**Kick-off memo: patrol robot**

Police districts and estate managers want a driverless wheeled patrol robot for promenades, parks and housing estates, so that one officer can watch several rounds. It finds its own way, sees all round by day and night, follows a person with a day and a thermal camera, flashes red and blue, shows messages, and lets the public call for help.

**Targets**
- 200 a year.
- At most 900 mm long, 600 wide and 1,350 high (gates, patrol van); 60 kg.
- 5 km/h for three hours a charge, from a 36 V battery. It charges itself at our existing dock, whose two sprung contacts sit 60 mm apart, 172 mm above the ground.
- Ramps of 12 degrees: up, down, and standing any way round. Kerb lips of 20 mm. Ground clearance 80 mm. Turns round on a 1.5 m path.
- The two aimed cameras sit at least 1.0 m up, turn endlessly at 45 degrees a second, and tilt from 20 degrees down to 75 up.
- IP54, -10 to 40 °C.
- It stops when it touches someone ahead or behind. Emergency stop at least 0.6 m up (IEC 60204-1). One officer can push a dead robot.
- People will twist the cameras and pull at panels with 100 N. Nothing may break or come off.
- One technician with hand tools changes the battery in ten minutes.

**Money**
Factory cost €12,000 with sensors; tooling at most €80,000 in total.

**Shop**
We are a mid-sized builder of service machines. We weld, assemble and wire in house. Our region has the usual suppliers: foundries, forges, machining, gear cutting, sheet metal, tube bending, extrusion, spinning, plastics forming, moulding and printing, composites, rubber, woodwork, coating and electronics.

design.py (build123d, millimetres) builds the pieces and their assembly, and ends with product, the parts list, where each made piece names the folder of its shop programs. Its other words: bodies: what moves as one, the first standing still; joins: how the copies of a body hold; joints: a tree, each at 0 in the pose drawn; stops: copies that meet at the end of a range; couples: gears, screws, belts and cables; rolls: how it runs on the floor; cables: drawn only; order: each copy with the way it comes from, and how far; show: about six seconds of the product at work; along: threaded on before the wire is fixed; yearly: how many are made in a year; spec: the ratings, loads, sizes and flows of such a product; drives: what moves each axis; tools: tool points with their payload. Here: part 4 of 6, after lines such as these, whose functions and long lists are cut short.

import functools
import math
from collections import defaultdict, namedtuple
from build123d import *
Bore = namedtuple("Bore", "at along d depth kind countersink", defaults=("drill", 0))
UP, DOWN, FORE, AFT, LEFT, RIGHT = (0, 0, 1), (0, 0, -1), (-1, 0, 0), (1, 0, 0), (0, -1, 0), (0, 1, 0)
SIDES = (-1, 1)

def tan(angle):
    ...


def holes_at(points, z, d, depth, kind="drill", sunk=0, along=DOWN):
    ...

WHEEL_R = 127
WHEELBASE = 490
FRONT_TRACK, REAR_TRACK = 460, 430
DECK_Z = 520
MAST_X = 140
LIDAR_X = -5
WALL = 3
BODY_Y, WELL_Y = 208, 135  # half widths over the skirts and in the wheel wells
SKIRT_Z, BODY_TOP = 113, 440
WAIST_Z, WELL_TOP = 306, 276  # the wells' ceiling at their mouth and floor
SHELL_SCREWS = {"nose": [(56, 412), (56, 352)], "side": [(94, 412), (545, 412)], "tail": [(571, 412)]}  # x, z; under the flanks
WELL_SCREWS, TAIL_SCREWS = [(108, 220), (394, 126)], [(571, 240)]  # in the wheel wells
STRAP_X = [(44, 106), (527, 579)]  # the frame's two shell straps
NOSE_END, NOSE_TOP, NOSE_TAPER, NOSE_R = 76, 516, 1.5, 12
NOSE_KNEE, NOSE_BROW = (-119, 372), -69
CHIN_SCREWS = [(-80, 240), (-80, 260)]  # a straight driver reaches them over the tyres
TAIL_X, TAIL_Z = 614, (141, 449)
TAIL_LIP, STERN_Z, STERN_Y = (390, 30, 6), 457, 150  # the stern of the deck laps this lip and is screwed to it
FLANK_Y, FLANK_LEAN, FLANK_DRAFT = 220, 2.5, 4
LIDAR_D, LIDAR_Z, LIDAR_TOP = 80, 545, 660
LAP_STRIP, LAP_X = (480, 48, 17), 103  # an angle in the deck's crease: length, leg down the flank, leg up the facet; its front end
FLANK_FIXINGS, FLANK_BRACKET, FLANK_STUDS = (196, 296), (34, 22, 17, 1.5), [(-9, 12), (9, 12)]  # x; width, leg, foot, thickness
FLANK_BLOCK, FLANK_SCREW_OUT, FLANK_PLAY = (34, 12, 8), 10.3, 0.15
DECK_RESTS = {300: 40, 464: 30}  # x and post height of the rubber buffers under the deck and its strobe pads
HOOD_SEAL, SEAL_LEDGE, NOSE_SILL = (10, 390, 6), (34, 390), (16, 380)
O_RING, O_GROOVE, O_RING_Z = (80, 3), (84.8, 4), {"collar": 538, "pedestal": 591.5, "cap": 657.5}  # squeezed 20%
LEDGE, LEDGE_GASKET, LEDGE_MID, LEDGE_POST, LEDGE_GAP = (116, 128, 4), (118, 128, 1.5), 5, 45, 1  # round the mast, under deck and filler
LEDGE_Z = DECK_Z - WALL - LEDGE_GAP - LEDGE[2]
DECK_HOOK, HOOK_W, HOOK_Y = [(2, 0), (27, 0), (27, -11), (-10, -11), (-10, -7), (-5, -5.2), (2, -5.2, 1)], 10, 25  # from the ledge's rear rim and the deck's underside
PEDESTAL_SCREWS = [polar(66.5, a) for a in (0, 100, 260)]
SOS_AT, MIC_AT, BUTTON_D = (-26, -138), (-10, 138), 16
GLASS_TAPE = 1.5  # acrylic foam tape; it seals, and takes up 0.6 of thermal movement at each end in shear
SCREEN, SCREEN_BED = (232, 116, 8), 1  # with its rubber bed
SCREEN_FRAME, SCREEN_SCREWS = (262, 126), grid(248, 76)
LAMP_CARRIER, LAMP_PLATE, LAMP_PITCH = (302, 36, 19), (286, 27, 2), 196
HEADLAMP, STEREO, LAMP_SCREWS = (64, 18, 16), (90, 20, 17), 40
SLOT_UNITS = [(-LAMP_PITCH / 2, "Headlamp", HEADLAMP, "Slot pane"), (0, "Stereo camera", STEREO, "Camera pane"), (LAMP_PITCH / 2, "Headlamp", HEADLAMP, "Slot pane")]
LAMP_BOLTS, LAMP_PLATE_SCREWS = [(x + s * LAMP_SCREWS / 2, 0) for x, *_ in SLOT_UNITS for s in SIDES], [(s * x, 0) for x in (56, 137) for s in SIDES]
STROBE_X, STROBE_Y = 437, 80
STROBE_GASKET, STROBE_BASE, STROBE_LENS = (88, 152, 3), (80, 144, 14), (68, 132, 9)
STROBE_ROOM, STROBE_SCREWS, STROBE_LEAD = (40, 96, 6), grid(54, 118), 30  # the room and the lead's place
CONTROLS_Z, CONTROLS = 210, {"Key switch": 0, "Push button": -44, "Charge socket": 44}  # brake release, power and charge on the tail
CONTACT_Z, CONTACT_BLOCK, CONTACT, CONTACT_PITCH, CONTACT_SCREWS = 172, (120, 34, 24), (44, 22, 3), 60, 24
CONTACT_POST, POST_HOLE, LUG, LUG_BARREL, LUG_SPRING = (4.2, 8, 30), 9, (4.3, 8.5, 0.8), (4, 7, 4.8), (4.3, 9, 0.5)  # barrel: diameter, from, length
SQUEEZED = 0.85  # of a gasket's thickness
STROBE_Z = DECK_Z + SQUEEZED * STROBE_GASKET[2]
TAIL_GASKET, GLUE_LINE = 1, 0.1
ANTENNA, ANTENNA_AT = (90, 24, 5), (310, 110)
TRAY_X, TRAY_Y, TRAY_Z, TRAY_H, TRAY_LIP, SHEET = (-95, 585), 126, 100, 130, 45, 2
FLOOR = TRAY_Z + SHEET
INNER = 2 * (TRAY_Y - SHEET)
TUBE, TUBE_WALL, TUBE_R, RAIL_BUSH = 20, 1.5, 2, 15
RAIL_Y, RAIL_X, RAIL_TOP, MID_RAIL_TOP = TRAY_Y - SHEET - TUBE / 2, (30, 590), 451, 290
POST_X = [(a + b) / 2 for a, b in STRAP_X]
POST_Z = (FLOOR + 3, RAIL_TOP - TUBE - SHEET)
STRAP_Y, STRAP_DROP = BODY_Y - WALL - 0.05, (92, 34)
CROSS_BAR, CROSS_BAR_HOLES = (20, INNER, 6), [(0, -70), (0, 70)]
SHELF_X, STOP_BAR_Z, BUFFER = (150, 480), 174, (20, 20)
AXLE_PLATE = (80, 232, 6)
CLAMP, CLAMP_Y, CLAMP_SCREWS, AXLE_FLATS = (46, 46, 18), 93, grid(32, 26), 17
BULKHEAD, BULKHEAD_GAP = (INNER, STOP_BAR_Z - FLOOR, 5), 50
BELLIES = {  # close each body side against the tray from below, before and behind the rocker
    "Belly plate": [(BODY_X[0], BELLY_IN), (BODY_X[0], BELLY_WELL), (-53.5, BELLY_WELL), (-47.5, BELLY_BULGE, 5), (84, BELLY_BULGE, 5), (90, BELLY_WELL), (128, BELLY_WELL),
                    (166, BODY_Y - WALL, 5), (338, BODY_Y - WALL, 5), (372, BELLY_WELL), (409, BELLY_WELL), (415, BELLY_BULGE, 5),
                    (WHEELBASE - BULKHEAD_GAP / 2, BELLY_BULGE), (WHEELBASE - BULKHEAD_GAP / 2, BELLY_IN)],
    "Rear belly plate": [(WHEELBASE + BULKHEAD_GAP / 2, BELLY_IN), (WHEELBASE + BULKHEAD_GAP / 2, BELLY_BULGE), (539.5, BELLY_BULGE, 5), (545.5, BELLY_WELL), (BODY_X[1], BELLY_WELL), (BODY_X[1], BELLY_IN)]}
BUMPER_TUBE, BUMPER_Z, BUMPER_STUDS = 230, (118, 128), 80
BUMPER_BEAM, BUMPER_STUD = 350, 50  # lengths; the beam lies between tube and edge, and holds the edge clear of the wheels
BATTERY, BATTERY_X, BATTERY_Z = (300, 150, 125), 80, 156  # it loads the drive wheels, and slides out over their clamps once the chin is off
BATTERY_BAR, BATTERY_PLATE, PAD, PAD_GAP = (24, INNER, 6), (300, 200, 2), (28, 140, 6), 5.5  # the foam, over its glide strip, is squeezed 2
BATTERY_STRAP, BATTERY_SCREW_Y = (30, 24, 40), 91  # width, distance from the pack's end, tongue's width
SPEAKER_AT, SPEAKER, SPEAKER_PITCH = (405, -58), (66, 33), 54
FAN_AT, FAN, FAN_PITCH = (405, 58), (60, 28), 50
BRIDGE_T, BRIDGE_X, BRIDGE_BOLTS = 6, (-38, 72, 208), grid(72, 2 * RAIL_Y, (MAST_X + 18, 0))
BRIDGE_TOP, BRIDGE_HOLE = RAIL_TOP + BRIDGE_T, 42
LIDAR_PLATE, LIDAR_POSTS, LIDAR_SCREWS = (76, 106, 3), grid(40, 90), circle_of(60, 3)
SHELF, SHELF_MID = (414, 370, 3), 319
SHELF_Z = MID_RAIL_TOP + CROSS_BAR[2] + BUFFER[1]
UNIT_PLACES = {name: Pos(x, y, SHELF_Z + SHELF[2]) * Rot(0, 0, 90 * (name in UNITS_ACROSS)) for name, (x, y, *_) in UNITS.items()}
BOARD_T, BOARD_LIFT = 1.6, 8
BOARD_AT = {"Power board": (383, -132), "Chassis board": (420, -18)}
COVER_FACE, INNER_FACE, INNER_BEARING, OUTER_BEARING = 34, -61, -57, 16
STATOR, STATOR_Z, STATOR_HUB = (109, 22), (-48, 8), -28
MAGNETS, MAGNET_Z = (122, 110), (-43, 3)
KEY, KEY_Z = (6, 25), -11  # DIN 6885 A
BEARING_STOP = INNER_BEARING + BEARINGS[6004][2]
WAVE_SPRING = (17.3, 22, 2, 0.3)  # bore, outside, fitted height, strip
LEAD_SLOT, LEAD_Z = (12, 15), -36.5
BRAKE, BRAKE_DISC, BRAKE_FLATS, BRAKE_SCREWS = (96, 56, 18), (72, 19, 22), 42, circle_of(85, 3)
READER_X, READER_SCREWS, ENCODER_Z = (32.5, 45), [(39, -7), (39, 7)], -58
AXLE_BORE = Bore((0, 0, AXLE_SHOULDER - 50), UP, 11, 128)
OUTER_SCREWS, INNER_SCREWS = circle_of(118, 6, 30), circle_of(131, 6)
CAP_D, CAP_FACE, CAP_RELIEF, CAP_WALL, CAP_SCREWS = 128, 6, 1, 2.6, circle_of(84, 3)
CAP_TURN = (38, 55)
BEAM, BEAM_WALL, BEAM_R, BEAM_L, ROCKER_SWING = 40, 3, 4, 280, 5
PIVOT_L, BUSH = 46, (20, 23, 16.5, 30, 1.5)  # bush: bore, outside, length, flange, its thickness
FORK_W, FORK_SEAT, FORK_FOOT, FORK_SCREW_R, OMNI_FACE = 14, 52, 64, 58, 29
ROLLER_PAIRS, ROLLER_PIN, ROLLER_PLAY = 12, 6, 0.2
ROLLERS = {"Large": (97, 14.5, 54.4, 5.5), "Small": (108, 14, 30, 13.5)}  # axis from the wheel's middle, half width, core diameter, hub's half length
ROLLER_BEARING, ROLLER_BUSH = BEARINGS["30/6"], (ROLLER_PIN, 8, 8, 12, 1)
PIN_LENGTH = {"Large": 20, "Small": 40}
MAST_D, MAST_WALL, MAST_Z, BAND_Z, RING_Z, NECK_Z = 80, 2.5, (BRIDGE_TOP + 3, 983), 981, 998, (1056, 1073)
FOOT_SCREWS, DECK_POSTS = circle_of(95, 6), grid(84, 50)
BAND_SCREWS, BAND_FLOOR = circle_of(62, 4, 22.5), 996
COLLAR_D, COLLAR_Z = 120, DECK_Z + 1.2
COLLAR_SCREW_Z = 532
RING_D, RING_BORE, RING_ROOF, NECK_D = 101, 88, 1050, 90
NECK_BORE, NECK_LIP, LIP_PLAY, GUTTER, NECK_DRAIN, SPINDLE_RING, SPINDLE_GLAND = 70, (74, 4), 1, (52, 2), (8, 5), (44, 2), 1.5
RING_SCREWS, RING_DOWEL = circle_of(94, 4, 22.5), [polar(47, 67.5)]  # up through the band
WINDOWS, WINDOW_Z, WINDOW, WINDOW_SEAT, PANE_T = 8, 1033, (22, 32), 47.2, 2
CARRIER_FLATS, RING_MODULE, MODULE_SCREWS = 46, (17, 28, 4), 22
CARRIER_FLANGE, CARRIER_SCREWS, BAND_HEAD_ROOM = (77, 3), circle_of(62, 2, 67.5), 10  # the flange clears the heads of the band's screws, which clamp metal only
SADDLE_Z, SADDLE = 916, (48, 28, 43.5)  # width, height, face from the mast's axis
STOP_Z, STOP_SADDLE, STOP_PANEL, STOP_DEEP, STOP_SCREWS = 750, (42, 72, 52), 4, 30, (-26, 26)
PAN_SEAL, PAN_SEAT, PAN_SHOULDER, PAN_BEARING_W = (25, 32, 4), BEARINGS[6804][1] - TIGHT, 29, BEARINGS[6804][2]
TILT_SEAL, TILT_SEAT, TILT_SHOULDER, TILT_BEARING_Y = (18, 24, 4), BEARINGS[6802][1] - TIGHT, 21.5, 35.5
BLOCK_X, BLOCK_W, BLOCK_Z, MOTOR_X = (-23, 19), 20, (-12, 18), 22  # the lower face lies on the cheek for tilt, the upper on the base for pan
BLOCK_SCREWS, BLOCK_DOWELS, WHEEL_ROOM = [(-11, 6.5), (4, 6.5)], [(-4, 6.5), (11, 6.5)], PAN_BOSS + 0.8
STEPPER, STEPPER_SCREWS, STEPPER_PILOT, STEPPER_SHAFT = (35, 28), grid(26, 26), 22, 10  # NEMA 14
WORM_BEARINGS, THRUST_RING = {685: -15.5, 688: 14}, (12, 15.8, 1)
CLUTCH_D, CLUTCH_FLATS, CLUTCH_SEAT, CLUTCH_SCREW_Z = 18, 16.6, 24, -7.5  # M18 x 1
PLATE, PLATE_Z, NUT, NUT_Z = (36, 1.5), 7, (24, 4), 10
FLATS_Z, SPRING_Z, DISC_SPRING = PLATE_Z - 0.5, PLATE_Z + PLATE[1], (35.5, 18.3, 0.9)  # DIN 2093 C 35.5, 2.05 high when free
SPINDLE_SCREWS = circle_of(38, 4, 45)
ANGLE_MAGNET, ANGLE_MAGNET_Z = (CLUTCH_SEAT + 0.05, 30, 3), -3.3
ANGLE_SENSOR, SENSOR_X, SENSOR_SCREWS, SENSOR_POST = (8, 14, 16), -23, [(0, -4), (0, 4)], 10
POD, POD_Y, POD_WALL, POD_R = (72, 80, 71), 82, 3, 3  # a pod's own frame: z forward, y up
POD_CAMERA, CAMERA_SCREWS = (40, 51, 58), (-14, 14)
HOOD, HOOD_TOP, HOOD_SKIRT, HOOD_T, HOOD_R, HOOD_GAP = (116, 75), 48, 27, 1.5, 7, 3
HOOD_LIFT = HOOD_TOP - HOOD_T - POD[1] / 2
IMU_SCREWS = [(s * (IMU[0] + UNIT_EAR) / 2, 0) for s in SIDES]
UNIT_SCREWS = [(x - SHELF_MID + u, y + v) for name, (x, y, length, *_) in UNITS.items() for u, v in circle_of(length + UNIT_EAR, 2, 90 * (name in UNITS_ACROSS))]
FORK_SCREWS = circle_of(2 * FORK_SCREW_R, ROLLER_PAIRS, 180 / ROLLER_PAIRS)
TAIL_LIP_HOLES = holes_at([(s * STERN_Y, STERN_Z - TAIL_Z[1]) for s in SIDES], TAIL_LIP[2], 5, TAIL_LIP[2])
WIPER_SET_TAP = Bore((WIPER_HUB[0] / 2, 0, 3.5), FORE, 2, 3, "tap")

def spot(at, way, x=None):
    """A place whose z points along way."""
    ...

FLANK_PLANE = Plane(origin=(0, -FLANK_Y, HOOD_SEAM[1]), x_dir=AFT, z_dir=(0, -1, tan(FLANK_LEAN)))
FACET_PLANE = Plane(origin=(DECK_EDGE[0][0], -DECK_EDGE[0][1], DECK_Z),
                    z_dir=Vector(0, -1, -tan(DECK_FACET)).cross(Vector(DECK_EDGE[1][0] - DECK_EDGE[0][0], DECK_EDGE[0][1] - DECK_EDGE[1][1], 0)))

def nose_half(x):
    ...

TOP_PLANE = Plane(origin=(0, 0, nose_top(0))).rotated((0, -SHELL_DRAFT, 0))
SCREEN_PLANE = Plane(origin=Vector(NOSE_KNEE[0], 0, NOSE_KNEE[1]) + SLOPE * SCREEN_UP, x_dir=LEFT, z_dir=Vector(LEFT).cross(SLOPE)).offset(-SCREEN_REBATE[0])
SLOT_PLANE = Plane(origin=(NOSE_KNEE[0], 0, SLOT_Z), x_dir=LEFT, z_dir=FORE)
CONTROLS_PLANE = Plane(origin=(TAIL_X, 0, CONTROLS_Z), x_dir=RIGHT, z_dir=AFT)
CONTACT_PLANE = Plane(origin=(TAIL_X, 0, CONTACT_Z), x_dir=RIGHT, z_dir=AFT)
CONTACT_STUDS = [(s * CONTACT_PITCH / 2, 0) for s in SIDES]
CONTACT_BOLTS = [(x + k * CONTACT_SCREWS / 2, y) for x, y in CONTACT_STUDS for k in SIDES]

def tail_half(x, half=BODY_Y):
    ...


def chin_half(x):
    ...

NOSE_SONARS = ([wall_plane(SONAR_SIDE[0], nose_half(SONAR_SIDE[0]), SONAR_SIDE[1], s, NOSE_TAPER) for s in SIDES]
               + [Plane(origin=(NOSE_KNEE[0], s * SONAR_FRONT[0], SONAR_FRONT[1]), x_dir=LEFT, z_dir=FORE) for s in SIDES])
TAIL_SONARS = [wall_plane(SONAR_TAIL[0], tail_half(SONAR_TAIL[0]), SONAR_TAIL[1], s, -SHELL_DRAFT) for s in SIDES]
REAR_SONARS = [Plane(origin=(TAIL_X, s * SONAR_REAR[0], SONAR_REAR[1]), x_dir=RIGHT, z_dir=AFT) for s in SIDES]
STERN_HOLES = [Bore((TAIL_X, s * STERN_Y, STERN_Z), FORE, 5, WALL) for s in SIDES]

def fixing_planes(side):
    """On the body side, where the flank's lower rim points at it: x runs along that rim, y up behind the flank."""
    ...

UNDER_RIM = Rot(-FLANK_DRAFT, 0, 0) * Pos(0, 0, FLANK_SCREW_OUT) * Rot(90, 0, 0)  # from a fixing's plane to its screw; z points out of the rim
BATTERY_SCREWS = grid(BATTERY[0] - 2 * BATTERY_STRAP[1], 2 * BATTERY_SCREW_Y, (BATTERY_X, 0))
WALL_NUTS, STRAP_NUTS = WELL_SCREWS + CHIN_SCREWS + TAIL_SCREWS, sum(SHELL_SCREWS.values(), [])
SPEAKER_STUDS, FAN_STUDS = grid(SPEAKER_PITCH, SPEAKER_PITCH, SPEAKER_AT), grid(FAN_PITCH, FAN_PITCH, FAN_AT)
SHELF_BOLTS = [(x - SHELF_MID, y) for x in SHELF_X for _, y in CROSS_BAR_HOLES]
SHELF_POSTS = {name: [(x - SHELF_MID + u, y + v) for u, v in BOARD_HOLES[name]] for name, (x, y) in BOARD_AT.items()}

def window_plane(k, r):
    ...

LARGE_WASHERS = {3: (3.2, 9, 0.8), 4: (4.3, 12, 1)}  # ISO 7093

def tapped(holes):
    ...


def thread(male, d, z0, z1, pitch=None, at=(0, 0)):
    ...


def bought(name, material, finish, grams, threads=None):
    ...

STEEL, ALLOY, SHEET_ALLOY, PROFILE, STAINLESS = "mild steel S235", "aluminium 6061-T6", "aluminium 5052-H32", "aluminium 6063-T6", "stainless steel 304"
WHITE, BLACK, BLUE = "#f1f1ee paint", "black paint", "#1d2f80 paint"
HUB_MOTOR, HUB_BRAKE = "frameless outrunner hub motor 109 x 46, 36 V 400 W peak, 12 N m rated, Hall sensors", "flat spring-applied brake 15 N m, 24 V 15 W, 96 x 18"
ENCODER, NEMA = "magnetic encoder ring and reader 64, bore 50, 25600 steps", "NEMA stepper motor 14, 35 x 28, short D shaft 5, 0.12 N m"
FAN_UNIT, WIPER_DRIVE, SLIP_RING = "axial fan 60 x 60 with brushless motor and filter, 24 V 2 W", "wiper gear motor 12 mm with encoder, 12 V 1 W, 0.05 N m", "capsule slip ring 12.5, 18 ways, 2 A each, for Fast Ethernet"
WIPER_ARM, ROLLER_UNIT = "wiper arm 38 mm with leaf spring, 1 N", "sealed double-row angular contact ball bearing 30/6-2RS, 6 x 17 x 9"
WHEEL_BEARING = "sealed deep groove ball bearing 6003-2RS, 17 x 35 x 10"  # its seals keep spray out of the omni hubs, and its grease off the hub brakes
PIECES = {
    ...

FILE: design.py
    "Inertial unit": bought("inertial navigation unit 12 V 1 W", "aluminium", "red paint", 70),
    "Battery": bought("lithium battery pack 36 V 30 Ah with protection board, thermistor, gauge on CAN, switch and handle", "plastic", "blue plastic", 7500),
    "Tyre": bought("foam-filled block-tread tyre 254 x 80", "rubber", "#80868c rubber", 1300),
    "Stator": bought(HUB_MOTOR, "laminated steel", "copper", 2150, tapped(holes_at(BRAKE_SCREWS, STATOR_Z[1], 4, 9, "tap") + holes_at(READER_SCREWS, STATOR_Z[0], 3, 6, "tap", along=UP))),
    "Magnet ring": bought(HUB_MOTOR, "steel", "steel", 760),
    "Brake": bought(HUB_BRAKE, "steel", "zinc steel", 560), "Brake disc": bought(HUB_BRAKE, "steel", "dark grey paint", 50),
    "Encoder ring": bought(ENCODER, "steel", "steel", 60), "Encoder reader": bought(ENCODER, "plastic", "black plastic", 8),
    "Axle seal": bought("NBR lip seal DIN 3760, 20 x 35 x 7", "rubber", "black rubber", 10),
    **{name: bought("rotary shaft seal {} x {} x {}, type G, nbr".format(*size), "rubber", "black rubber", 2) for name, size in (("Pan seal", PAN_SEAL), ("Head seal", TILT_SEAL))},
    "Bearing 6003 inner": bought(WHEEL_BEARING, "steel", "ground steel", 12), "Bearing 6003 outer": bought(WHEEL_BEARING, "steel", "ground steel", 28),
    "Roller bearing inner": bought(ROLLER_UNIT, "steel", "ground steel", 3), "Roller bearing outer": bought(ROLLER_UNIT, "steel", "ground steel", 6),
    "Roller bush": bought("dry-running polymer flange bush 6 x 8 x 8", "plastic", "dark grey plastic", 0.3),
    "Tube plug": bought("tube end plug or cap, plug for tube 20 x 20 x 1-2", "LDPE", "black plastic", 2),
    "Key": bought("round-ended key 6 x 6 x 25, DIN 6885", "steel", "steel", 7),
    **{f"Circlip {d}": bought(text, "spring steel", "blackened steel", grams) | {"flexible": True} for d, text, grams in (
        (20, "shaft circlip DIN 471 20 x 1.2, groove 19 x 1.3", 1.3), (22, "shaft circlip DIN 471 22 x 1.2, groove 21 x 1.3", 2), (42, "bore circlip DIN 472 42 x 1.75, groove 44.5 x 1.85", 5))},
    "Wave spring": bought("wave spring washer 17.3 x 22 x 0.3, 3.5 high when free, 60 N at 2", "spring steel", "blackened steel", 0.4) | {"flexible": True},
    "Clutch nut": bought("thin panel nut M18x1, hexagon 24, 4 thick, brass", "brass", "nickel", 8, [thread(False, CLUTCH_D, 0, NUT[1], 1)]),
    "Bush": bought("dry-running polymer flange bush 20 x 23 x 16.5", "plastic", "dark grey plastic", 3),
    "Pivot screw": bought("ISO 7379 shoulder bolt, shoulder 20 x 60, thread M16", "steel", "blackened steel", 255, [thread(True, 16, -60, -82)]),
    "Rubber buffer": bought("rubber buffer mount 20 x 20 M6, stud 10 mm and tapped hole", "rubber", "black rubber", 18, [thread(True, 6, 0, -10), thread(False, 6, 20, 12)]),
    "Bumper": bought("safety edge switch 25 x 27 x 590, at most 20 dead at each end, on an aluminium rail 25 x 8 with two studs", "rubber", "black rubber", 480, [thread(True, 5, 0, -BUMPER_STUD, at=(s * BUMPER_STUDS / 2, 0)) for s in SIDES]),
    "Speaker": bought("weatherproof loudspeaker 66 mm, 8 ohm, 5 W", "steel", "black paint", 150),
    "Fan frame": bought(FAN_UNIT, "plastic", "black plastic", 40), "Fan rotor": bought(FAN_UNIT, "plastic", "black plastic", 22),
    "Lidar": bought("16-line lidar 80 mm, 12 V 8 W", "aluminium", "#101114 plastic", 780, tapped(holes_at(LIDAR_SCREWS, 0, 4, 9, "tap", along=UP))),
    "Sonar": bought("paired ultrasonic sensor in rubber sleeves", "plastic", "#e4e4e0 plastic", 22),
    "Screen": bought("LCD module 10 inch, 12 V 5 W", "glass", "black plastic", 330), "Screen glass": bought("smoked toughened cover glass 372 x 126 x 2", "glass", "#0b0c0f plastic", 235),
    **{name: bought(text, "aluminium", finish, grams, tapped(holes_at([(s * LAMP_SCREWS / 2, 0) for s in SIDES], 0, 3, 7, "tap", along=UP)))
       for name, text, finish, grams in (("Headlamp", "LED lamp module 24 V 3 W", "chrome", 35), ("Stereo camera", "stereo camera, USB, 5 V 2 W", BLACK, 65))},
    **{f"{colour} strobe {part}": bought(f"LED strobe 144 x 80, {colour.lower()}, 24 V 4 W", "plastic", finish, grams)
       for colour, tint in (("Red", "#d2171e plastic"), ("Blue", "#1446c8 plastic")) for part, finish, grams in (("base", "chrome", 110), ("lens", tint, 50))},
    "Push button": bought("vandal-proof push button switch 16 mm, 3 A", STAINLESS, "stainless steel", 16, [thread(True, BUTTON_D, 0, -15, 1)]),
    "Key switch": bought("panel key switch 16 mm, 2 positions, maintained, 1 NO + 1 NC, 3 A", "zinc", "nickel", 22, [thread(True, BUTTON_D, 0, -15, 1)]),
    "Charge socket": bought("circular panel socket GX16, 3 pins, 7 A", "zinc", "nickel", 12, [thread(True, BUTTON_D, 0, -15, 1)]),
    "Stop button": bought("emergency stop button 22 mm, 40 mm head, twist release, 2 NC in a short round body", "pa6", "red plastic", 40, [thread(True, 22, -0.5, -13, 1.5)]),
    **{f"Panel nut M{d}": bought(f"panel nut M{d} x {pitch}", "brass", "nickel", 3, [thread(False, d, 0, 3, pitch)]) for d, pitch in ((BUTTON_D, 1), (22, 1.5))},
    "Microphone": bought("sealed microphone array 62 mm, USB", "plastic", "black plastic", 30), "Antenna": bought("adhesive LTE and GNSS antenna 90 x 24", "plastic", "black plastic", 15),
    "Ring camera": bought("board camera with 120 degree lens, 5 V 1 W", "plastic", "black plastic", 10), "Ring lamp": bought("infrared LED module 24 V 1 W", "plastic", "black plastic", 6),
    "Slip ring": bought(SLIP_RING, "plastic", "black plastic", 8), "Slip ring rotor": bought(SLIP_RING, "plastic", "brass", 2),
    "Stepper": bought(NEMA, "steel", BLACK, 135, tapped(holes_at(STEPPER_SCREWS, 0, 3, 4, "tap"))), "Stepper shaft": bought(NEMA, "stainless steel 303", "ground steel", 5),
    "Angle sensor": bought("off-axis Hall angle sensor, absolute, 3.3 V, PWM output", "plastic", "black plastic", 3, tapped(holes_at(SENSOR_SCREWS, 0, 3, 9, "tap", along=UP))),
    "Angle magnet": bought("ring magnet 30 x 24 x 3, magnetised across, neodymium", "steel", "nickel", 6),
    **{name: bought(text, "aluminium", BLACK, grams, tapped([Bore((0, POD_WALL - POD[1] / 2, z), RIGHT, 3, 7, "tap") for z in CAMERA_SCREWS]))
       for name, text, grams in (("Day camera", "zoom block camera 12 V 4 W", 170), ("Thermal camera", "thermal camera module 12 V 2 W", 150))},
    "Day window": bought("coated glass window 41.6 x 2", "glass", "#14181e plastic", 7), "Thermal window": bought("germanium window 41.6 x 2", "glass", "#14181e plastic", 14),
    "Pod lamp": bought("sealed LED fill lamp 12 V 1 W", "plastic", "dark grey plastic", 4),
    "Wiper motor": bought(WIPER_DRIVE, "steel", "steel", 12, [thread(True, 6, 0, 5)]), "Wiper shaft": bought(WIPER_DRIVE, STAINLESS, "stainless steel", 1),
    "Wiper": bought(WIPER_ARM, "aluminium", "dark grey paint", 1, tapped([WIPER_SET_TAP])), "Wiper spring": bought(WIPER_ARM, "stainless spring steel 301", "dark grey paint", 0.8) | {"flexible": True},
    "Wiper blade": bought("EPDM wiper blade 39 mm with a stiff back", "rubber", "black rubber", 0.4),
    "Disc spring": bought("conical spring washer 35.5 x 18.3 x 0.9, series C, 700 N as fitted", "spring steel", "blackened steel", 5) | {"flexible": True},
    **{f"{name} grommet": bought(f"rubber edge grommet {size}", "rubber", "black rubber", grams) for name, size, grams in (("Bridge", "42", 2), ("Axle", "11", 0.3), ("Motor", "12 x 15", 0.4), ("Tilt", "8 x 22", 0.3))},
    **{name: bought(f"spacer sleeve 3.2 x 7 x {length:g}, nylon", "PA6", "white plastic", grams) for name, length, grams in (("Hood spacer", HOOD_GAP, 0.1), ("Hood post", HOOD_LIFT, 0.2))},
}
for name, piece in PIECES.items():
    if "bought" not in piece:
        piece["folder"] = name.lower().replace(" ", "_")

# ---- Where each copy stands, what it moves with, and the order of assembly
PLACES, BODIES, JOINS, JOINTS, DRIVES, COUPLES, ROLLS = defaultdict(list), defaultdict(list, frame=[]), [], [], [], [], []
SCREW_NAMES = {"ISO4762": "Cap screw", "ISO7380": "Button screw", "ISO10642": "Sunk screw", "ISO4026": "Set screw", "TAPPING": "Tapping screw"}
SIDE_NAMES, HERE, OVER = {-1: "left", 1: "right"}, Location(), Rot(180, 0, 0)
ON_MAST = Pos(MAST_X, 0, 0)


def place(piece, at=HERE, body="frame", standard=None):
    if standard:
        PIECES.setdefault(piece, standard if isinstance(standard, dict) else {"bought": standard})
    PLACES[piece].append(at)
    BODIES[body].append(f"{piece}-{len(PLACES[piece])}")
    return BODIES[body][-1]


def point(at, p=(0, 0, 0)):
    return tuple(round(v, 3) for v in (at * Pos(*p)).position)


def way(at, direction=UP):
    return tuple(round(v, 6) for v in (at * Pos(*direction)).position - at.position)


def put(copies, coming=None, travel=60):
    return {"put": [copies] if isinstance(copies, str) else list(copies), **({"from": coming, "travel": travel} if coming else {})}


def aside(name, order, coming=None, travel=60):
    """A group that is built apart, and then put in."""
    return [{"group": name, "steps": order}, put("@" + name, coming, travel)]


def join(copies, to, how):
    JOINS.extend([c, t, how] for c in put(copies)["put"] for t in put(to)["put"])
    return copies


def hinge(name, on, at, axis, **more):
    JOINTS.append({"name": name, "type": "hinge", "on": on, "moves": name, "at": at, "axis": axis, **more})
    return name


def seats(at, points, z, out=1):
    return [at * Pos(*p, z) * (HERE if out > 0 else OVER) for p in points]


def screws(standard, d, length, places, body="frame"):
    """Machine screws and set screws go in with sealing threadlocker."""
    size = f"{'' if standard == 'TAPPING' else 'M'}{d}x{length}"
    part = {"bought": f"{standard} {size}", "material": STAINLESS, "finish": "stainless steel"}
    return put([place(f"{SCREW_NAMES[standard]} {size}", at, body, part) for at in places], way(places[0]), length + 8)


def nuts(d, places, *path):
    copies = [place(f"Lock nut M{d}", at, standard=f"ISO10511 M{d}") for at in places]
    return {"put": copies, "path": path} if path else put(copies, way(places[0]), 20)


def large_washers(d, places):
    """They keep the pressure on plastic under 15 MPa."""
    bore, outside, t = LARGE_WASHERS[d]
    part = bought(f"large washer ISO 7093 M{d}, {bore} x {outside} x {t}", STAINLESS, "stainless steel", round(0.0062 * (outside ** 2 - bore ** 2) * t, 1))
    return put([place(f"Large washer M{d}", at, standard=part) for at in places], way(places[0]), 20)


def nuts_on_plastic(d, places):
    return [large_washers(d, places), nuts(d, [at * Pos(0, 0, LARGE_WASHERS[d][2]) for at in places])]


def pressed_in(standard, piece, places, sheet, body="frame", coming=UP):
    return put(join([place(piece, at, body, standard) for at in places], sheet, "press"), way(places[0], coming), 40)


def standoffs(d, length, places, body="frame"):
    part = bought(f"male-female hexagon standoff M{d} x {length} + 8, steel", "steel", "zinc steel", round(length * (d - 1) ** 2 / 38), [thread(True, d, 0, -8), thread(False, d, length, max(length - 12, 3))])
    return put([place(f"Standoff M{d}x{length}", at, body, part) for at in places], way(places[0]), 20)


def pin(d, length, at, body):
    return place(f"Pin {d}x{length}", at, body, {"bought": f"ISO2338 {d}x{length}", "material": STAINLESS, "finish": "stainless steel"})


def dowels(d, length, places, seat, body="frame"):
    """Each place is a pin's outer end, and points the way it comes from."""
    return put(join([pin(d, length, at * OVER, body) for at in places], seat, "press"), way(places[0]), length + 8)


def grommet(name, at, wall, body="frame"):
    return put(join(place(f"{name} grommet", at, body), wall, "glue"), way(at), 15)


def bearing(number, at, inner, outer, housing=()):
    """housing: what its outer ring is pressed into."""
    rings = [place(f"Bearing {number} {ring}", at, body, f"BEARING {number}") for ring, body in (("inner", inner), ("outer", outer))]
    join(rings[1], housing, "press")
    return rings


def welded_frame():
    """MIG welded; the nuts and studs are then pressed in, and masked for the powder coat.
    The bulkheads are reamed first, and welded in while a mandrel as short as the pivot screw and a spacer clamp them in line; these leave the way that screw and rocker come in."""
    tray = place("Tray", Pos(0, 0, TRAY_Z))
    weld = lambda piece, at, to=tray: join(place(piece, at), to, "weld")
    order = [put(tray), put(weld("Axle plate", Pos(0, 0, FLOOR)), UP, 150),
             put([weld("Bulkhead", spot((WHEELBASE + s * BULKHEAD_GAP / 2, 0, FLOOR), (s, 0, 0), (0, s, 0))) for s in SIDES], UP, 150),
             put(weld("Tunnel roof", Pos(WHEELBASE, 0, STOP_BAR_Z)), UP, 80),
             put([weld("Battery bar", Pos(x, 0, BATTERY_Z - BATTERY_PLATE[2] - BATTERY_BAR[2])) for x, y in BATTERY_SCREWS[::2]], UP, 100)]
    order += [put(weld("Bumper tube", spot((x + s * TUBE / 2, -BUMPER_TUBE / 2, z), AFT, RIGHT)), (s, 0, 0)) for s, x, z in zip(SIDES, TRAY_X, BUMPER_Z)]
    posts = {s: [weld("Post", spot((x, s * RAIL_Y, POST_Z[0]), FORE, UP)) for x in POST_X] for s in SIDES}
    mids = [weld("Mid rail", Pos(POST_X[0] + TUBE / 2, s * RAIL_Y, MID_RAIL_TOP - TUBE / 2), posts[s]) for s in SIDES]
    straps = [weld(name, Pos(0, 0, RAIL_TOP - TUBE), [posts[s][k] for s in SIDES]) for k, name in enumerate(("Front strap", "Rear strap"))]
    rails = [weld("Top rail", Pos(RAIL_X[0], s * RAIL_Y, RAIL_TOP - TUBE / 2), straps) for s in SIDES]
    bushes = [weld("Rail bush", Pos(x, y, RAIL_TOP - TUBE), rails[y > 0]) for x, y in BRIDGE_BOLTS]
    order += [put(posts[-1] + posts[1], UP, 150), put(mids, UP, 180), put([weld("Cross bar", Pos(x, 0, MID_RAIL_TOP), mids) for x in SHELF_X], UP, 160), put(straps, UP),
              put(rails, UP), put(bushes, UP), put([weld("Cross bar", Pos(x, 0, RAIL_TOP), rails) for x in DECK_RESTS], UP)]
    for s in SIDES:
        inward = (0, -s, 0)
        wall_nuts = pressed_in("CLINCH M4", "Clinch nut M4", [spot((x, s * INNER / 2, z), inward) for x, z in WALL_NUTS], tray)["put"]
        order.append({"put": wall_nuts, "path": [(0, -s * 40, 0), (14, 0, 0), (0, 0, 400)]})
        order += [pressed_in("CLINCH M5", "Clinch nut M5", [spot((x, s * (STRAP_Y - SHEET), z), inward) for x, z in STRAP_NUTS if a < x < b], strap) for strap, (a, b) in zip(straps, STRAP_X)]
    return order + [pressed_in(f"STUD {size}", f"Stud {size}", seats(HERE, points, TRAY_Z), tray, coming=DOWN) for size, points in (("M4x12", SPEAKER_STUDS), ("M4x38", FAN_STUDS))]


def wheel_place(x, track, side, turn=0):
    return spot((x, side * track / 2, WHEEL_R), (0, side, 0), (-side, 0, 0)) * Rot(0, 0, turn)

def rocker():
    pivot = spot((WHEELBASE, 0, WHEEL_R), AFT, RIGHT)
    body = hinge("rocker", "frame", point(pivot), AFT, range=[-ROCKER_SWING, ROCKER_SWING], holds_by="load")
    beam = place("Rocker beam", pivot * Pos(-BEAM_L / 2, 0, 0), body)
    tube = join(place("Pivot tube", pivot, body), beam, "weld")
    order = [put(beam), put(tube, AFT)] + [put(join(place("Stub axle", wheel_place(WHEELBASE, REAR_TRACK, s), body), beam, "weld"), (0, s, 0)) for s in SIDES]
    order += [put(join(place("Bush", seats(pivot, [(0, 0)], s * (PIVOT_L / 2 + BUSH[4]), -s)[0], body), tube, "press"), (s, 0, 0), 30) for s in SIDES]
    outside, from_behind = BULKHEAD_GAP / 2 + BULKHEAD[2], [(30, 0, 0), (0, 0, 120), (100, 0, 0)]
    return [put([place("Rubber buffer", at) for at in seats(Pos(WHEELBASE, 0, 0), CROSS_BAR_HOLES, STOP_BAR_Z, -1)], DOWN, 90), *aside("rocker", order, LEFT, 400),
            {"put": [place("Pivot screw", pivot * Pos(0, 0, -outside) * OVER)], "path": [(-90, 0, 0), (0, 0, 123), (0, -300, 0)]},
            {"put": [place("Washer M16", pivot * Pos(0, 0, outside), standard="ISO7089 M16")], "path": from_behind}, nuts(16, [pivot * Pos(0, 0, outside + 3)], *from_behind)]


def roller(size, at, wheel, number):
    """A roller on its pin, square to the spoke along x of at."""
    axis = at * spot((ROLLERS[size][0], 0, 0), RIGHT, AFT)
    body = hinge(f"{wheel} {size.lower()} roller {number}", wheel, point(axis), way(axis))
    core = place(f"{size} roller core", axis, body)
    tread = join(place(f"{size} roller tread", axis, body), core, "overmould")
    axle = pin(ROLLER_PIN, PIN_LENGTH[size], axis * Pos(0, 0, -PIN_LENGTH[size] / 2), wheel)
    injected = {"put": [tread], "in_place": "poured"}  # round its core, in its mould
    if size == "Large":
        rings = [place(f"Roller bearing {ring}", axis * Pos(0, 0, -ROLLER_BEARING[2] / 2), on) for ring, on in (("inner", wheel), ("outer", body))]
        order = [put(rings), put(join(core, rings[1], "overmould"), way(axis), 30), injected]
    else:
        flanges = [seats(axis, [(0, 0)], s * (ROLLERS[size][3] + ROLLER_BUSH[4]), -s)[0] for s in SIDES]
        order = [put(core), injected] + [put(join(place("Roller bush", flange, body), core, "press"), way(flange, DOWN), 15) for flange in flanges]
    return body, order, tread, axle, way(axis)


def omni_wheel(side):
    """Each half ring is strung fork by fork; the two halves close along the pins that lie at their ends."""
    at = wheel_place(WHEELBASE, REAR_TRACK, side)
    out, inward = way(at), way(at, DOWN)
    wheel = hinge(f"{SIDE_NAMES[side]} omni wheel", "rocker", point(at), LEFT)
    halves, treads, bridges = ([], []), [], []
    for k in range(ROLLER_PAIRS):
        spoke = at * Rot(0, 0, (k + 0.5) * 360 / ROLLER_PAIRS)
        large, moulding, tread, large_pin, along = roller("Large", at * Rot(0, 0, k * 360 / ROLLER_PAIRS), wheel, k + 1)
        small, small_moulding, small_tread, small_pin, small_along = roller("Small", spoke, wheel, k + 1)
        fork = place("Roller fork", spoke, wheel)
        join([large_pin, small_pin], fork, "press")
        bridges.append((large_pin, fork))
        back = tuple(-v for v in along)
        link = [put(fork), put(large_pin, back, 20), *aside(small, small_moulding, way(spoke, AFT)), put(small_pin, small_along), *aside(large, moulding, back, 40)]
        halves[2 * k // ROLLER_PAIRS].extend(aside(f"{wheel} link {k + 1}", link, along if k % (ROLLER_PAIRS // 2) else None, 40))
        treads += [tread, small_tread]
    for k, (large_pin, _) in enumerate(bridges):
        join(large_pin, bridges[k - 1][1], "press")
    ring = aside(f"{wheel} first half", halves[0]) + aside(f"{wheel} second half", halves[1], way(at, LEFT))
    hub = place("Omni hub", at, wheel)
    order = [put(hub), put(bearing(6003, at * Pos(0, 0, -22), "rocker", wheel, hub), inward, 20), put(place("Hub spacer", at, "rocker"), out, 30), put(bearing(6003, at, "rocker", wheel, hub), out, 20),
             *aside(f"{wheel} ring", ring, out), put(place("Omni plate", at, wheel), out), screws("ISO4762", 5, 30, seats(at, FORK_SCREWS, -12, -1), wheel)]
    ROLLS.append([wheel, *treads])
    return [*aside(wheel, order, out, 80), put(place("Washer M12", at * Pos(0, 0, 10), "rocker", "ISO7089 M12"), out, 30),
            put(place("Lock nut M12", at * Pos(0, 0, 12.5), "rocker", "ISO10511 M12"), out, 30), *hub_cap(at * Pos(0, 0, OMNI_FACE) * Rot(0, 0, CAP_TURN[1]), wheel)]


def hub_cap(at, wheel):
    return [put(place("Hub cap", at, wheel), way(at), 20), screws("ISO4762", 3, 8, seats(at, CAP_SCREWS, 2), wheel)]


def drive_wheel(side):
    """The rotor slides over the stator on its inner bearing, which the axle guides; the outer cover goes on last, with the brake lifted.
    The tyre is bonded with polyurethane to the rim's bare, knurled seat, and that cover clamps its bead.
    The covers are bedded on the rim in liquid gasket, which is left out"""
    at, spun = wheel_place(0, FRONT_TRACK, side), wheel_place(0, FRONT_TRACK, side, CAP_TURN[0])
    out, inward = way(at), way(at, DOWN)
    wheel = hinge(f"{SIDE_NAMES[side]} drive wheel", "frame", point(at), LEFT)
    axle, stator = place("Drive axle", at), place("Stator", at)
    rim, outer, inner = (place(name, spun, wheel) for name in ("Rim", "Outer cover", "Inner cover"))
    magnets, tyre = join(place("Magnet ring", spun * Pos(0, 0, MAGNET_Z[0]), wheel), rim, "glue"), join(place("Tyre", spun, wheel), rim, "glue")
    cover = [put(inner), put(bearing(6004, at * Pos(0, 0, INNER_BEARING), "frame", wheel, inner), out, 20), put(join(place("Circlip 42", at * Pos(0, 0, BEARING_STOP), wheel), inner, "snap"), out, 20),
             put(join(place("Encoder ring", at * Pos(0, 0, ENCODER_Z), wheel), inner, "glue"), out, 20)]
    rotor = [put(rim), put(magnets, inward, 80), put(tyre, out, 90), *aside(f"{wheel} inner cover", cover, inward), screws("ISO10642", 4, 12, seats(spun, INNER_SCREWS, INNER_FACE - 5, -1), wheel)]
    lid = [put(outer), put(bearing(6003, at * Pos(0, 0, OUTER_BEARING), "frame", wheel, outer), inward, 20)]
    motor = [put(axle), grommet("Motor", at * spot((13.5, 0, LEAD_Z), AFT, RIGHT), axle), grommet("Axle", at * Pos(*AXLE_BORE.at) * OVER, axle),
             put(join(place("Key", at * spot((STATOR[1] / 2 - 3.5, 0, KEY_Z), AFT, RIGHT)), axle, "press"), way(at, AFT), 20), put(stator, out, 80),
             put(join(place("Circlip 22", at * Pos(0, 0, STATOR_Z[1])), axle, "snap"), out, 30),
             put(place("Encoder reader", at), inward, 20), screws("ISO10642", 3, 12, seats(at, READER_SCREWS, STATOR_Z[0] - 8, -1)),
             put([place("Brake", at), place("Brake disc", spun, wheel)], out, 30), screws("ISO4762", 4, 20, seats(at, BRAKE_SCREWS, STATOR_Z[1] + BRAKE[2] - 4.5)),
             *aside(f"{wheel} rotor", rotor, inward, 215), put(join(place("Circlip 20", at * Pos(0, 0, INNER_BEARING) * OVER), axle, "snap"), inward, 120),
             put(join(place("Axle seal", at * Pos(0, 0, INNER_FACE - 5), wheel), inner, "press"), inward, 120), put(place("Wave spring", at * Pos(0, 0, OUTER_BEARING - WAVE_SPRING[2])), out, 30),
             *aside(f"{wheel} outer cover", lid, out), screws("ISO10642", 4, 12, seats(spun, OUTER_SCREWS, COVER_FACE), wheel)]
    seat = FLOOR + AXLE_PLATE[2]
    clamp = Pos(0, side * CLAMP_Y, 0)
    ROLLS.append([wheel, tyre])
    DRIVES.append({"joint": wheel, "by": [stator, magnets], "rated": 12, "peak": 25, "speed": 750, "brake": True})
    return [put(place("Axle clamp", clamp * Pos(0, 0, seat)), UP, 140), *aside(wheel, motor, out, 130), put(place("Axle clamp", clamp * Pos(0, 0, 2 * WHEEL_R - seat) * OVER), UP, 120),
            screws("ISO4762", 6, 45, seats(clamp, CLAMP_SCREWS, 2 * WHEEL_R - seat)), *hub_cap(spun * Pos(0, 0, COVER_FACE), wheel)]


def lower_deck():
    order = []
    for s, x, z in zip(SIDES, TRAY_X, BUMPER_Z):
        at = spot((x + s * 2 * TUBE, 0, z), (s, 0, 0), RIGHT)
        beam = place("Bumper beam", spot((x + s * 1.5 * TUBE, -BUMPER_BEAM / 2, z), AFT, RIGHT))
        plugged = lambda tube, out, length: [put(join(place("Tube plug", end), tube, "press"), way(end), 20)
                                             for end in [spot((x + s * out * TUBE, k * length / 2, z), (0, k, 0), AFT) for k in SIDES]]
        order += plugged(f"Bumper tube-{1 + (s > 0)}", 0.5, BUMPER_TUBE)
        order += aside(beam.lower(), [put(beam), *plugged(beam, 1.5, BUMPER_BEAM)], way(at))
        order += [put(place("Bumper", at), way(at)), nuts(5, seats(at, [(k * BUMPER_STUDS / 2, 0) for k in SIDES], -2 * TUBE - SHEET, -1), (-s * 12, 0, 0), (0, 0, 60), (s * 100, 0, 0))]
    fan, imu = Pos(*FAN_AT, FLOOR), Pos(0, 0, FLOOR + AXLE_PLATE[2])
    blower = [place("Fan frame", fan), place("Fan rotor", fan, hinge("fan", "frame", point(fan), UP))]
    DRIVES.append({"joint": "fan", "by": blower, "rated": 0.002, "peak": 0.004, "speed": 24000})
    over_the_wall = [(0, 0, 132), (0, -360, 0)]
    return order + [put(place("Speaker", Pos(*SPEAKER_AT, FLOOR)), UP, 140), nuts(4, seats(HERE, SPEAKER_STUDS, FLOOR + 3), *over_the_wall),
                    put(blower, UP, 140), nuts(4, seats(HERE, FAN_STUDS, FLOOR + FAN[1]), *over_the_wall),
                    put(place("Inertial unit", imu), UP, 140), screws("ISO7380", 4, 8, seats(imu, IMU_SCREWS, 2))]


def battery_strap(end):
    at = Pos(BATTERY_X + end * (BATTERY[0] / 2 - BATTERY_STRAP[1]), 0, BATTERY_Z) * Rot(0, 0, 90 - 90 * end)
    steel = place("Battery strap", at)
    pad = join(place("Battery pad", at * Pos(0, 0, BATTERY[2] + PAD_GAP) * OVER), steel, "glue")
    lined = [put(steel), put(pad, DOWN, 140), put(join(place("Glide strip", at * Pos(0, 0, BATTERY[2])), pad, "glue"), DOWN, 140)]
    return [*aside(steel.lower(), lined, UP if end > 0 else FORE, 400), screws("ISO4762", 5, 10, seats(at, [(0, k * BATTERY_SCREW_Y) for k in SIDES], SHEET))]


def battery_bay():
    return [put(place("Battery plate", Pos(BATTERY_X, 0, BATTERY_Z - BATTERY_PLATE[2])), FORE, 400), *battery_strap(1)]


def battery():
    """It slides in from the front by its handle, between the plate's guides and under the rear strap's pad; the front strap shuts it in, and both press it down."""
    return [put(place("Battery", Pos(BATTERY_X, 0, BATTERY_Z)), FORE, 400), *battery_strap(-1)]


def electronics():
    at = Pos(SHELF_MID, 0, SHELF_Z)
    plate = place("Electronics plate", at)
    posts = sum(SHELF_POSTS.values(), [])
    order = [put(plate), pressed_in(f"STANDOFF M3x{BOARD_LIFT}", "Board standoff", seats(at, posts, 0), plate, coming=DOWN),
             pressed_in("CLINCH M4", "Clinch nut M4", seats(at, UNIT_SCREWS, 0, -1), plate),
             put([place(name, Pos(x, y, SHELF_Z + BOARD_LIFT)) for name, (x, y) in BOARD_AT.items()], UP), screws("ISO7380", 3, 6, seats(at, posts, BOARD_LIFT + BOARD_T)),
             put([place(name.split("-")[0], seat) for name, seat in UNIT_PLACES.items()], UP, 80), screws("ISO7380", 4, 8, seats(at, UNIT_SCREWS, SHELF[2] + 2))]
    return [put([place("Rubber buffer", seat) for seat in seats(at, SHELF_BOLTS, -BUFFER[1])], UP, 30), {"group": "electronics", "steps": order},
            {"put": ["@electronics"], "path": [(0, 0, 5), (0, -420, 0)]}, screws("ISO7380", 6, 10, seats(at, SHELF_BOLTS, SHELF[2]))]


def mast_and_lidar():
    mast, lidar = place("Mast", ON_MAST), Pos(LIDAR_X, 0, LIDAR_Z)
    tube = [put(mast), put(join(place("Mast foot", ON_MAST), mast, "weld"), DOWN), put(join(place("Mast top", ON_MAST), mast, "weld"), UP)]
    bridge = [*aside("mast", tube), put(place("Mast bridge", Pos(0, 0, RAIL_TOP)), DOWN), screws("ISO4762", 6, 16, seats(ON_MAST, FOOT_SCREWS, RAIL_TOP, -1))]
    bridge += [grommet("Bridge", Pos(x, 0, RAIL_TOP) * OVER, "Mast bridge-1") for x in (MAST_X, LIDAR_X)]
    rests = []
    for x, height in DECK_RESTS.items():
        bar = Pos(x, 0, BRIDGE_TOP)
        rests += [standoffs(6, height, seats(bar, CROSS_BAR_HOLES, 0)), put([place("Rubber buffer", at) for at in seats(bar, CROSS_BAR_HOLES, height)], UP, 20)]
    scanner = [put(place("Lidar plate", lidar * Pos(0, 0, -LIDAR_PLATE[2]))), put(place("Lidar", lidar), UP), screws("ISO4762", 4, 10, seats(lidar, LIDAR_SCREWS, -LIDAR_PLATE[2], -1))]
    return [*aside("bridge", bridge, UP), screws("ISO4762", 8, 20, seats(HERE, BRIDGE_BOLTS, BRIDGE_TOP)),
            standoffs(5, 85, seats(Pos(LIDAR_X, 0, 0), LIDAR_POSTS, BRIDGE_TOP)), *aside("lidar", scanner, UP), screws("ISO7380", 5, 12, seats(lidar, LIDAR_POSTS, 0)), *rests]


def sonars(planes, shell):
    return [put(join(place("Sonar", plane.offset(GLUE_LINE).location), shell, "glue"), way(plane.location), 30) for plane in planes]


def sealed(piece, name, x, *core):
    """A piece with an O-ring in its bore; core: what it holds on to by that ring."""
    outer, ring = place(piece, Pos(x, 0, 0)), place("O-ring", Pos(x, 0, O_RING_Z[name]), standard="ORING {}x{}".format(*O_RING))
    return [put(outer), put(join(ring, [outer, *core], "press"), DOWN, 90)]


def panel_part(piece, d, at, thickness):
    return [put(place(piece, at), way(at)), put(place(f"Panel nut M{d}", at * Pos(0, 0, -thickness) * OVER), way(at, DOWN), 50)]


def shell_screws(d, length, side, points, half):
    return screws("ISO7380", d, length, [spot((x, side * half(x), z), (0, side, 0)) for x, z in points])


def bosses(shell, side, points):
    return put(join([place("Shell boss", spot((x, side * (WELL_Y - WALL), z), (0, -side, 0))) for x, z in points], shell, "glue"), (0, -side, 0), 20)


def flank_bracket(at):
    """Its studs lie flush, so the flank's rim passes over it as the hood slides."""
    bracket = place("Flank bracket", at)
    studs = pressed_in("STUD M4x12", "Stud M4x12", seats(at, FLANK_STUDS, FLANK_BRACKET[3], -1), bracket, coming=DOWN)
    return aside(bracket.lower(), [put(bracket), studs], way(at), 20) + nuts_on_plastic(4, seats(at, FLANK_STUDS, -WALL, -1))


def body_side(side):
    shell = place(f"{SIDE_NAMES[side].title()} side")
    belly = join([place(name, Pos(0, 0, SKIRT_Z) if side > 0 else Pos(0, 0, SKIRT_Z + WALL) * OVER) for name in BELLIES], shell, "glue")
    order = [put(shell), put(belly, DOWN), bosses(shell, side, WELL_SCREWS), *[step for plane in fixing_planes(side) for step in flank_bracket(plane.location)]]
    return [*aside(f"{SIDE_NAMES[side]} side", order, (0, side, 0), 130), shell_screws(4, 16, side, WELL_SCREWS, lambda x: WELL_Y),
            shell_screws(5, 10, side, SHELL_SCREWS["side"], lambda x: BODY_Y)]


def nose():
    shell, screen, carrier = place("Nose"), SCREEN_PLANE.location, SLOT_PLANE.location * Pos(0, 0, -WALL) * OVER
    top, behind = TOP_PLANE.location, screen * Pos(0, 0, -WALL) * OVER
    holder, bed = place("Lamp carrier", carrier), join(place("Screen gasket", behind), shell, "glue")
    ledge, tape = join(place("Seal ledge", top * Pos(0, 0, -2 * WALL)), shell, "glue"), join(place("Glass tape", screen), shell, "glue")
    back = carrier * Pos(0, 0, LAMP_CARRIER[2])
    lamps = [put(place("Lamp plate", back)), put([place(name, back * Pos(x, 0, 0) * OVER) for x, name, *_ in SLOT_UNITS], FORE, 30), screws("ISO7380", 3, 8, seats(back, LAMP_BOLTS, LAMP_PLATE[2]))]
    order = [put(shell), put(join(place("Screen frame", behind), shell, "glue"), way(behind), 30),
             put(bed, way(behind), 30), put(join(place("Screen", behind * Pos(0, 0, SCREEN_BED)), bed, "glue"), way(behind), 30),
             put(place("Screen bracket", behind * Pos(0, 0, SCREEN[2])), way(behind), 30),
             screws("TAPPING", 3.5, 9.5, seats(behind, SCREEN_SCREWS, SCREEN[2] + SHEET)),
             put(tape, way(screen), 20), put(join(place("Screen glass", screen * Pos(0, 0, GLASS_TAPE)), tape, "glue"), way(screen), 20),
             put(join(holder, shell, "glue"), AFT), put(join([place(pane, carrier * Pos(x, 0, 0) * OVER) for x, *_, pane in SLOT_UNITS], holder, "glue"), FORE, 20),
             *aside("lamps", lamps, AFT), screws("TAPPING", 3.5, 13, seats(back, LAMP_PLATE_SCREWS, LAMP_PLATE[2])), *sonars(NOSE_SONARS, shell),
             *panel_part("Push button", BUTTON_D, top * Pos(*SOS_AT), WALL), put(join(place("Microphone", top * Pos(*MIC_AT, -WALL) * OVER), shell, "glue"), DOWN, 20),
             put(join(place("Nose sill", Pos(NOSE_KNEE[0] + WALL + NOSE_SILL[0] / 2, 0, WAIST_Z)), shell, "glue"), DOWN, 20),
             put(ledge, DOWN, 20), put(join(place("Hood seal", top * Pos(NOSE_END + HOOD_SEAL[0] / 2, 0, -WALL)), ledge, "glue"), way(top), 20),
             put(join(place("Coaming", top * Pos(LIDAR_X, 0, 0)), shell, "glue"), UP, 20),
             *aside("pedestal", sealed("Lidar pedestal", "pedestal", LIDAR_X, "Lidar-1"), UP), screws("TAPPING", 3.5, 13, seats(top * Pos(LIDAR_X, 0, 0), PEDESTAL_SCREWS, -WALL, -1))]
    cap = aside("lidar cap", sealed("Lidar cap", "cap", LIDAR_X, "Lidar-1"), UP)
    return aside("nose", order, UP, 360) + cap + [shell_screws(5, 10, s, SHELL_SCREWS["nose"], lambda x: nose_half(x + 4)) for s in SIDES]


def chin():
    shell = place("Chin")
    return aside("chin", [put(shell)] + [bosses(shell, s, CHIN_SCREWS) for s in SIDES], FORE, 80) + [shell_screws(4, 16, s, CHIN_SCREWS, lambda x: chin_half(x + 8)) for s in SIDES]


def dock_contact(at):
    contact = place("Dock contact", at)
    stud = {"bought": "STUD M4x40", "material": "phosphor bronze", "finish": "nickel"}
    return aside(contact.lower(), [put(contact), pressed_in(stud, "Stud M4x40", [at * Pos(0, 0, CONTACT[2]) * OVER], contact, coming=DOWN)], AFT)


def dock_terminals(backs):
    stack = (("Contact post", CONTACT_POST[2], None), ("Ring terminal", LUG[2], None), ("Wave washer M4", LUG_SPRING[2], "DIN137 M4"), ("Nut M4", 0, "ISO4032 M4"))
    order, z = [], 0
    for piece, height, standard in stack:
        order.append(put([place(piece, at * OVER * Pos(0, 0, z) * Rot(0, 0, 180), standard=standard) for at in backs], FORE, 45))
        z += height
    return order


def tail():
    shell, dock = place("Tail"), CONTACT_PLANE.offset(SQUEEZED * TAIL_GASKET).location
    rim = spot((TAIL_X - WALL - TAIL_LIP[2], 0, TAIL_Z[1]), AFT, RIGHT)
    lip, backs = join(place("Tail lip", rim), shell, "glue"), seats(dock, CONTACT_STUDS, CONTACT_BLOCK[2])
    order = [put(shell), *sonars(TAIL_SONARS + REAR_SONARS, shell), *[bosses(shell, s, TAIL_SCREWS) for s in SIDES], put(lip, FORE, 30),
             pressed_in("INSERT M4x6", "Insert M4", [rim * Pos(*hole.at) for hole in TAIL_LIP_HOLES], lip),
             *[step for piece, y in CONTROLS.items() for step in panel_part(piece, BUTTON_D, CONTROLS_PLANE.location * Pos(y, 0, GLUE_LINE), WALL + GLUE_LINE)],  # bedded in sealant
             put(place("Contact gasket", CONTACT_PLANE.location), AFT), put(place("Contact block", dock), AFT),
             *[step for at in backs for step in dock_contact(at)], screws("ISO10642", 4, 40, seats(dock, CONTACT_BOLTS, CONTACT_BLOCK[2] + CONTACT[2])),
             *nuts_on_plastic(4, seats(CONTACT_PLANE.location, CONTACT_BOLTS, -WALL, -1)), *dock_terminals(backs)]
    return (aside("tail", order, AFT, 110) + [shell_screws(5, 10, s, SHELL_SCREWS["tail"], lambda x: tail_half(x - 6)) for s in SIDES]
            + [shell_screws(4, 16, s, TAIL_SCREWS, lambda x: tail_half(x - 6, WELL_Y)) for s in SIDES])


def mast_fittings():
    """Ledge, filler and collar, and over them the stop button and the sonar, whose saddles are bedded in adhesive sealant."""
    top, deck = ON_MAST * Pos(0, 0, LEDGE_Z + LEDGE[2]), ON_MAST * Pos(0, 0, DECK_Z)
    ledge = place("Deck ledge", ON_MAST * Pos(0, 0, LEDGE_Z))
    collar = sealed("Collar", "collar", MAST_X) + [put(join(place("Collar gasket", ON_MAST * Pos(0, 0, COLLAR_Z) * OVER), "Collar-1", "glue"), DOWN, 20)]
    order = [standoffs(5, LEDGE_POST, seats(ON_MAST, DECK_POSTS, LEDGE_Z - LEDGE_POST)), put(ledge, UP, 490), screws("ISO10642", 5, 12, seats(top, DECK_POSTS[2:], 0)),
             put(join(place("Ledge gasket", top), ledge, "glue"), UP, 490), put([place("Washer M5", at, standard="ISO7089 M5") for at in seats(top, DECK_POSTS[:2], 0)], UP, 20),
             {"put": [place("Deck filler", deck * Pos(0, 0, -WALL))], "path": [(0, 0, 5), (1.6, 0, 0), (0, 0, 480)]},
             screws("ISO7380", 5, 16, seats(deck, DECK_POSTS[:2], 0)), *aside("collar", collar, UP, 490)]
    saddles = [join(place(name, Pos(MAST_X, 0, z)), "Mast-1", "glue") for name, z in (("Stop saddle", STOP_Z), ("Sonar saddle", SADDLE_Z))]
    return order + [*aside("stop", [put(saddles[0]), *panel_part("Stop button", 22, STOP_AT, STOP_PANEL)], RIGHT),
                    screws("TAPPING", 3.5, 19, seats(STOP_AT, [(z, 0) for z in STOP_SCREWS], 0)), put(saddles[1], FORE, 30), *sonars([MAST_SONAR], saddles[1])]


def hood():
    """Deck and flanks are bonded into one saddle, which slides on from behind: two hooks catch under the ledge, two screws hold the stern and two each flank's lower rim,
    and the collar is pressed down on it. With the collar slid up and those screws out, it comes right off with its strobes and lays the electronics open."""
    deck = place("Deck")
    hooks = [place("Deck hook", spot((MAST_X + LEDGE_MID + LEDGE[0] / 2, s * HOOK_Y + HOOK_W / 2, DECK_Z - WALL), LEFT, AFT)) for s in SIDES]
    order = [put(deck), put(join([place("Strobe pad", Pos(STROBE_X, s * STROBE_Y, DECK_Z - WALL) * OVER) for s in SIDES] + hooks, deck, "glue"), DOWN, 80),
             put(join([place("Antenna", Pos(ANTENNA_AT[0], s * ANTENNA_AT[1], DECK_Z - WALL) * OVER) for s in SIDES], deck, "glue"), DOWN, 80)]
    crease = FLANK_PLANE.offset(-WALL).intersect(FACET_PLANE.offset(-WALL))
    (x, y, z), (i, j, k) = crease.intersect(Plane.YZ.offset(LAP_X + LAP_STRIP[0] / 2)), crease.direction / crease.direction.X
    rims = {s: [plane.location * UNDER_RIM for plane in fixing_planes(s)] for s in SIDES}
    for s in SIDES:
        strip = join(place("Lap strip", spot((x, -s * y, z), (0, -s, -tan(FLANK_LEAN)), (s * i, -j, s * k))), deck, "glue")
        flank = join(place(f"{SIDE_NAMES[s].title()} flank"), strip, "glue")
        fitted = [put(flank)]
        for rim in rims[s]:
            nut = join(place("Flank block", rim * Pos(0, 0, -FLANK_PLAY - WALL - FLANK_BLOCK[2])), flank, "glue")
            fitted += aside(nut.lower(), [put(nut), pressed_in("INSERT M4x8", "Insert M4x8", [rim * Pos(0, 0, -FLANK_PLAY - WALL)], nut)], way(rim, LEFT), 30)
        order += [put(strip, DOWN), *aside(flank.lower(), fitted, (0, s, 0))]
    for s, colour in zip(SIDES, ("Red", "Blue")):
        base = Pos(STROBE_X, s * STROBE_Y, STROBE_Z)
        lens = base * Pos(0, 0, STROBE_BASE[2])
        order += [put(place("Strobe gasket", Pos(STROBE_X, s * STROBE_Y, DECK_Z)), UP), put([place(f"{colour} strobe base", base), place(f"{colour} strobe lens", lens)], UP),
                  screws("TAPPING", 2.9, 32, seats(lens, STROBE_SCREWS, STROBE_LENS[2] - 3))]
    collar = ("Collar-1", "Collar gasket-1", f"O-ring-{len(PLACES['O-ring'])}")
    return [{"group": "hood", "steps": order}, {"put": ["@hood"], "path": [(40, 0, 0), (0, 0, 40), (620, 0, 0)], "aside": {copy: (0, 0, 50) for copy in collar}},
            *[screws("ISO7380", 4, 12, [rim * Pos(0, 0, FLANK_BRACKET[3]) for rim in rims[s]]) for s in SIDES],
            screws("ISO7380", 4, 8, [spot(hole.at, AFT) for hole in STERN_HOLES]), screws("ISO4026", 4, 12, [ON_MAST * spot((0, MAST_D / 2 + 12, COLLAR_SCREW_Z), RIGHT)])]

def camera_ring():
    """The housing takes the turntable on the bench; a dowel clocks its windows to the cameras."""
    band, housing = place("Band", ON_MAST), place("Ring housing", ON_MAST)
    flange = BAND_FLOOR + CARRIER_FLANGE[1]
    order = [put(band, UP), dowels(3, 16, seats(ON_MAST, RING_DOWEL, RING_Z + 5), band), screws("ISO4762", 5, 16, seats(ON_MAST, BAND_SCREWS, BAND_FLOOR)),
             put(place("Camera carrier", ON_MAST), UP), large_washers(3, seats(ON_MAST, CARRIER_SCREWS, flange)),
             screws("ISO4762", 3, 8, seats(ON_MAST, CARRIER_SCREWS, flange + LARGE_WASHERS[3][2]))]
    glazed = [put(housing)]
    for k in range(WINDOWS):
        at, pane = (ON_MAST * window_plane(k, r).location for r in (CARRIER_FLATS / 2, WINDOW_SEAT))
        order += [put(place("Ring lamp" if k % 2 else "Ring camera", at), way(at), 30), screws("TAPPING", 2.2, 9.5, seats(at, [(0, s * MODULE_SCREWS / 2) for s in SIDES], RING_MODULE[2]))]
        glazed.append(put(join(place("Ring pane", pane), housing, "glue"), way(pane), 20))
    seal = place("Spindle O-ring", ON_MAST * Pos(0, 0, NECK_Z[0] + SPINDLE_GLAND / 2), standard="ORING {}x{}".format(*SPINDLE_RING))
    glazed += [put(seal, UP, 30), *aside("turntable", turntable(), UP, 40), screws("ISO10642", 4, 10, seats(ON_MAST, SPINDLE_SCREWS, RING_ROOF, -1))]
    bolts = [{"put": screws("ISO10642", 3, 25, seats(ON_MAST, [p], BAND_Z, -1))["put"], "path": [(0, 0, -30), (round(p[0]), round(p[1]), 0)]} for p in RING_SCREWS]
    return order + aside("ring", glazed, UP, 70) + bolts


def worm_drive(axis, at, wheel, ratio, speed, wall, face, thickness):
    """The worm in its block, with its stepper. It is pushed into mesh; two dowels through the wall then fix the centre distance. face: the block's lower (-1) or upper (1) face."""
    flange, middle = at * spot((MOTOR_X, 0, 0), FORE, LEFT), at * spot((0, 0, 0), AFT, LEFT)
    body = hinge(f"{axis} motor", "pan", point(middle), AFT)
    holder, worm = place("Worm block", at, "pan"), place("Worm", middle, body)
    far, near = (bearing(number, middle * Pos(0, 0, x), body, "pan") for number, x in WORM_BEARINGS.items())
    motor = [place("Stepper", flange, "pan"), place("Stepper shaft", flange, body)]
    COUPLES.append({"follows": body, "drive": axis, "ratio": ratio, "between": [worm, wheel]})
    DRIVES.append({"joint": axis, "by": motor, "rated": 0.6, "peak": 1, "speed": speed})
    unit = [put(holder), put(far, AFT), put(worm, AFT), put(near, AFT, 20), put(place("Thrust ring", middle * Pos(0, 0, BLOCK_X[1]), "pan"), AFT, 20),
            put(motor, AFT), screws("ISO7380", 3, 6, seats(flange, STEPPER_SCREWS, MOTOR_X - BLOCK_X[1]), "pan"), put(place("Worm adjuster", middle, "pan"), FORE, 20)]
    outside = BLOCK_Z[face > 0] + face * thickness
    return [*aside(f"{axis} drive", unit, way(at, RIGHT)), dowels(3, 16, seats(at, BLOCK_DOWELS, outside, face), wall, "pan"),
            screws("ISO10642", 3, 12 if face > 0 else 16, seats(at, BLOCK_SCREWS, outside, face), "pan")]


def clutch(name, seat, at, body):
    """The seat with its magnet; then worm wheel, pressure plate, disc spring and nut."""
    marked = [put(seat), put(join(place("Angle magnet", at * Pos(0, 0, ANGLE_MAGNET_Z), body), seat, "glue"), way(at), 30)]
    stack = [place(piece, at * Pos(0, 0, z), body) for piece, z in (("Worm wheel", 0), ("Pressure plate", PLATE_Z), ("Disc spring", SPRING_Z), ("Clutch nut", NUT_Z))]
    return stack[0], aside(name, marked, way(at), 30) + [put(copy, way(at), 30) for copy in stack]
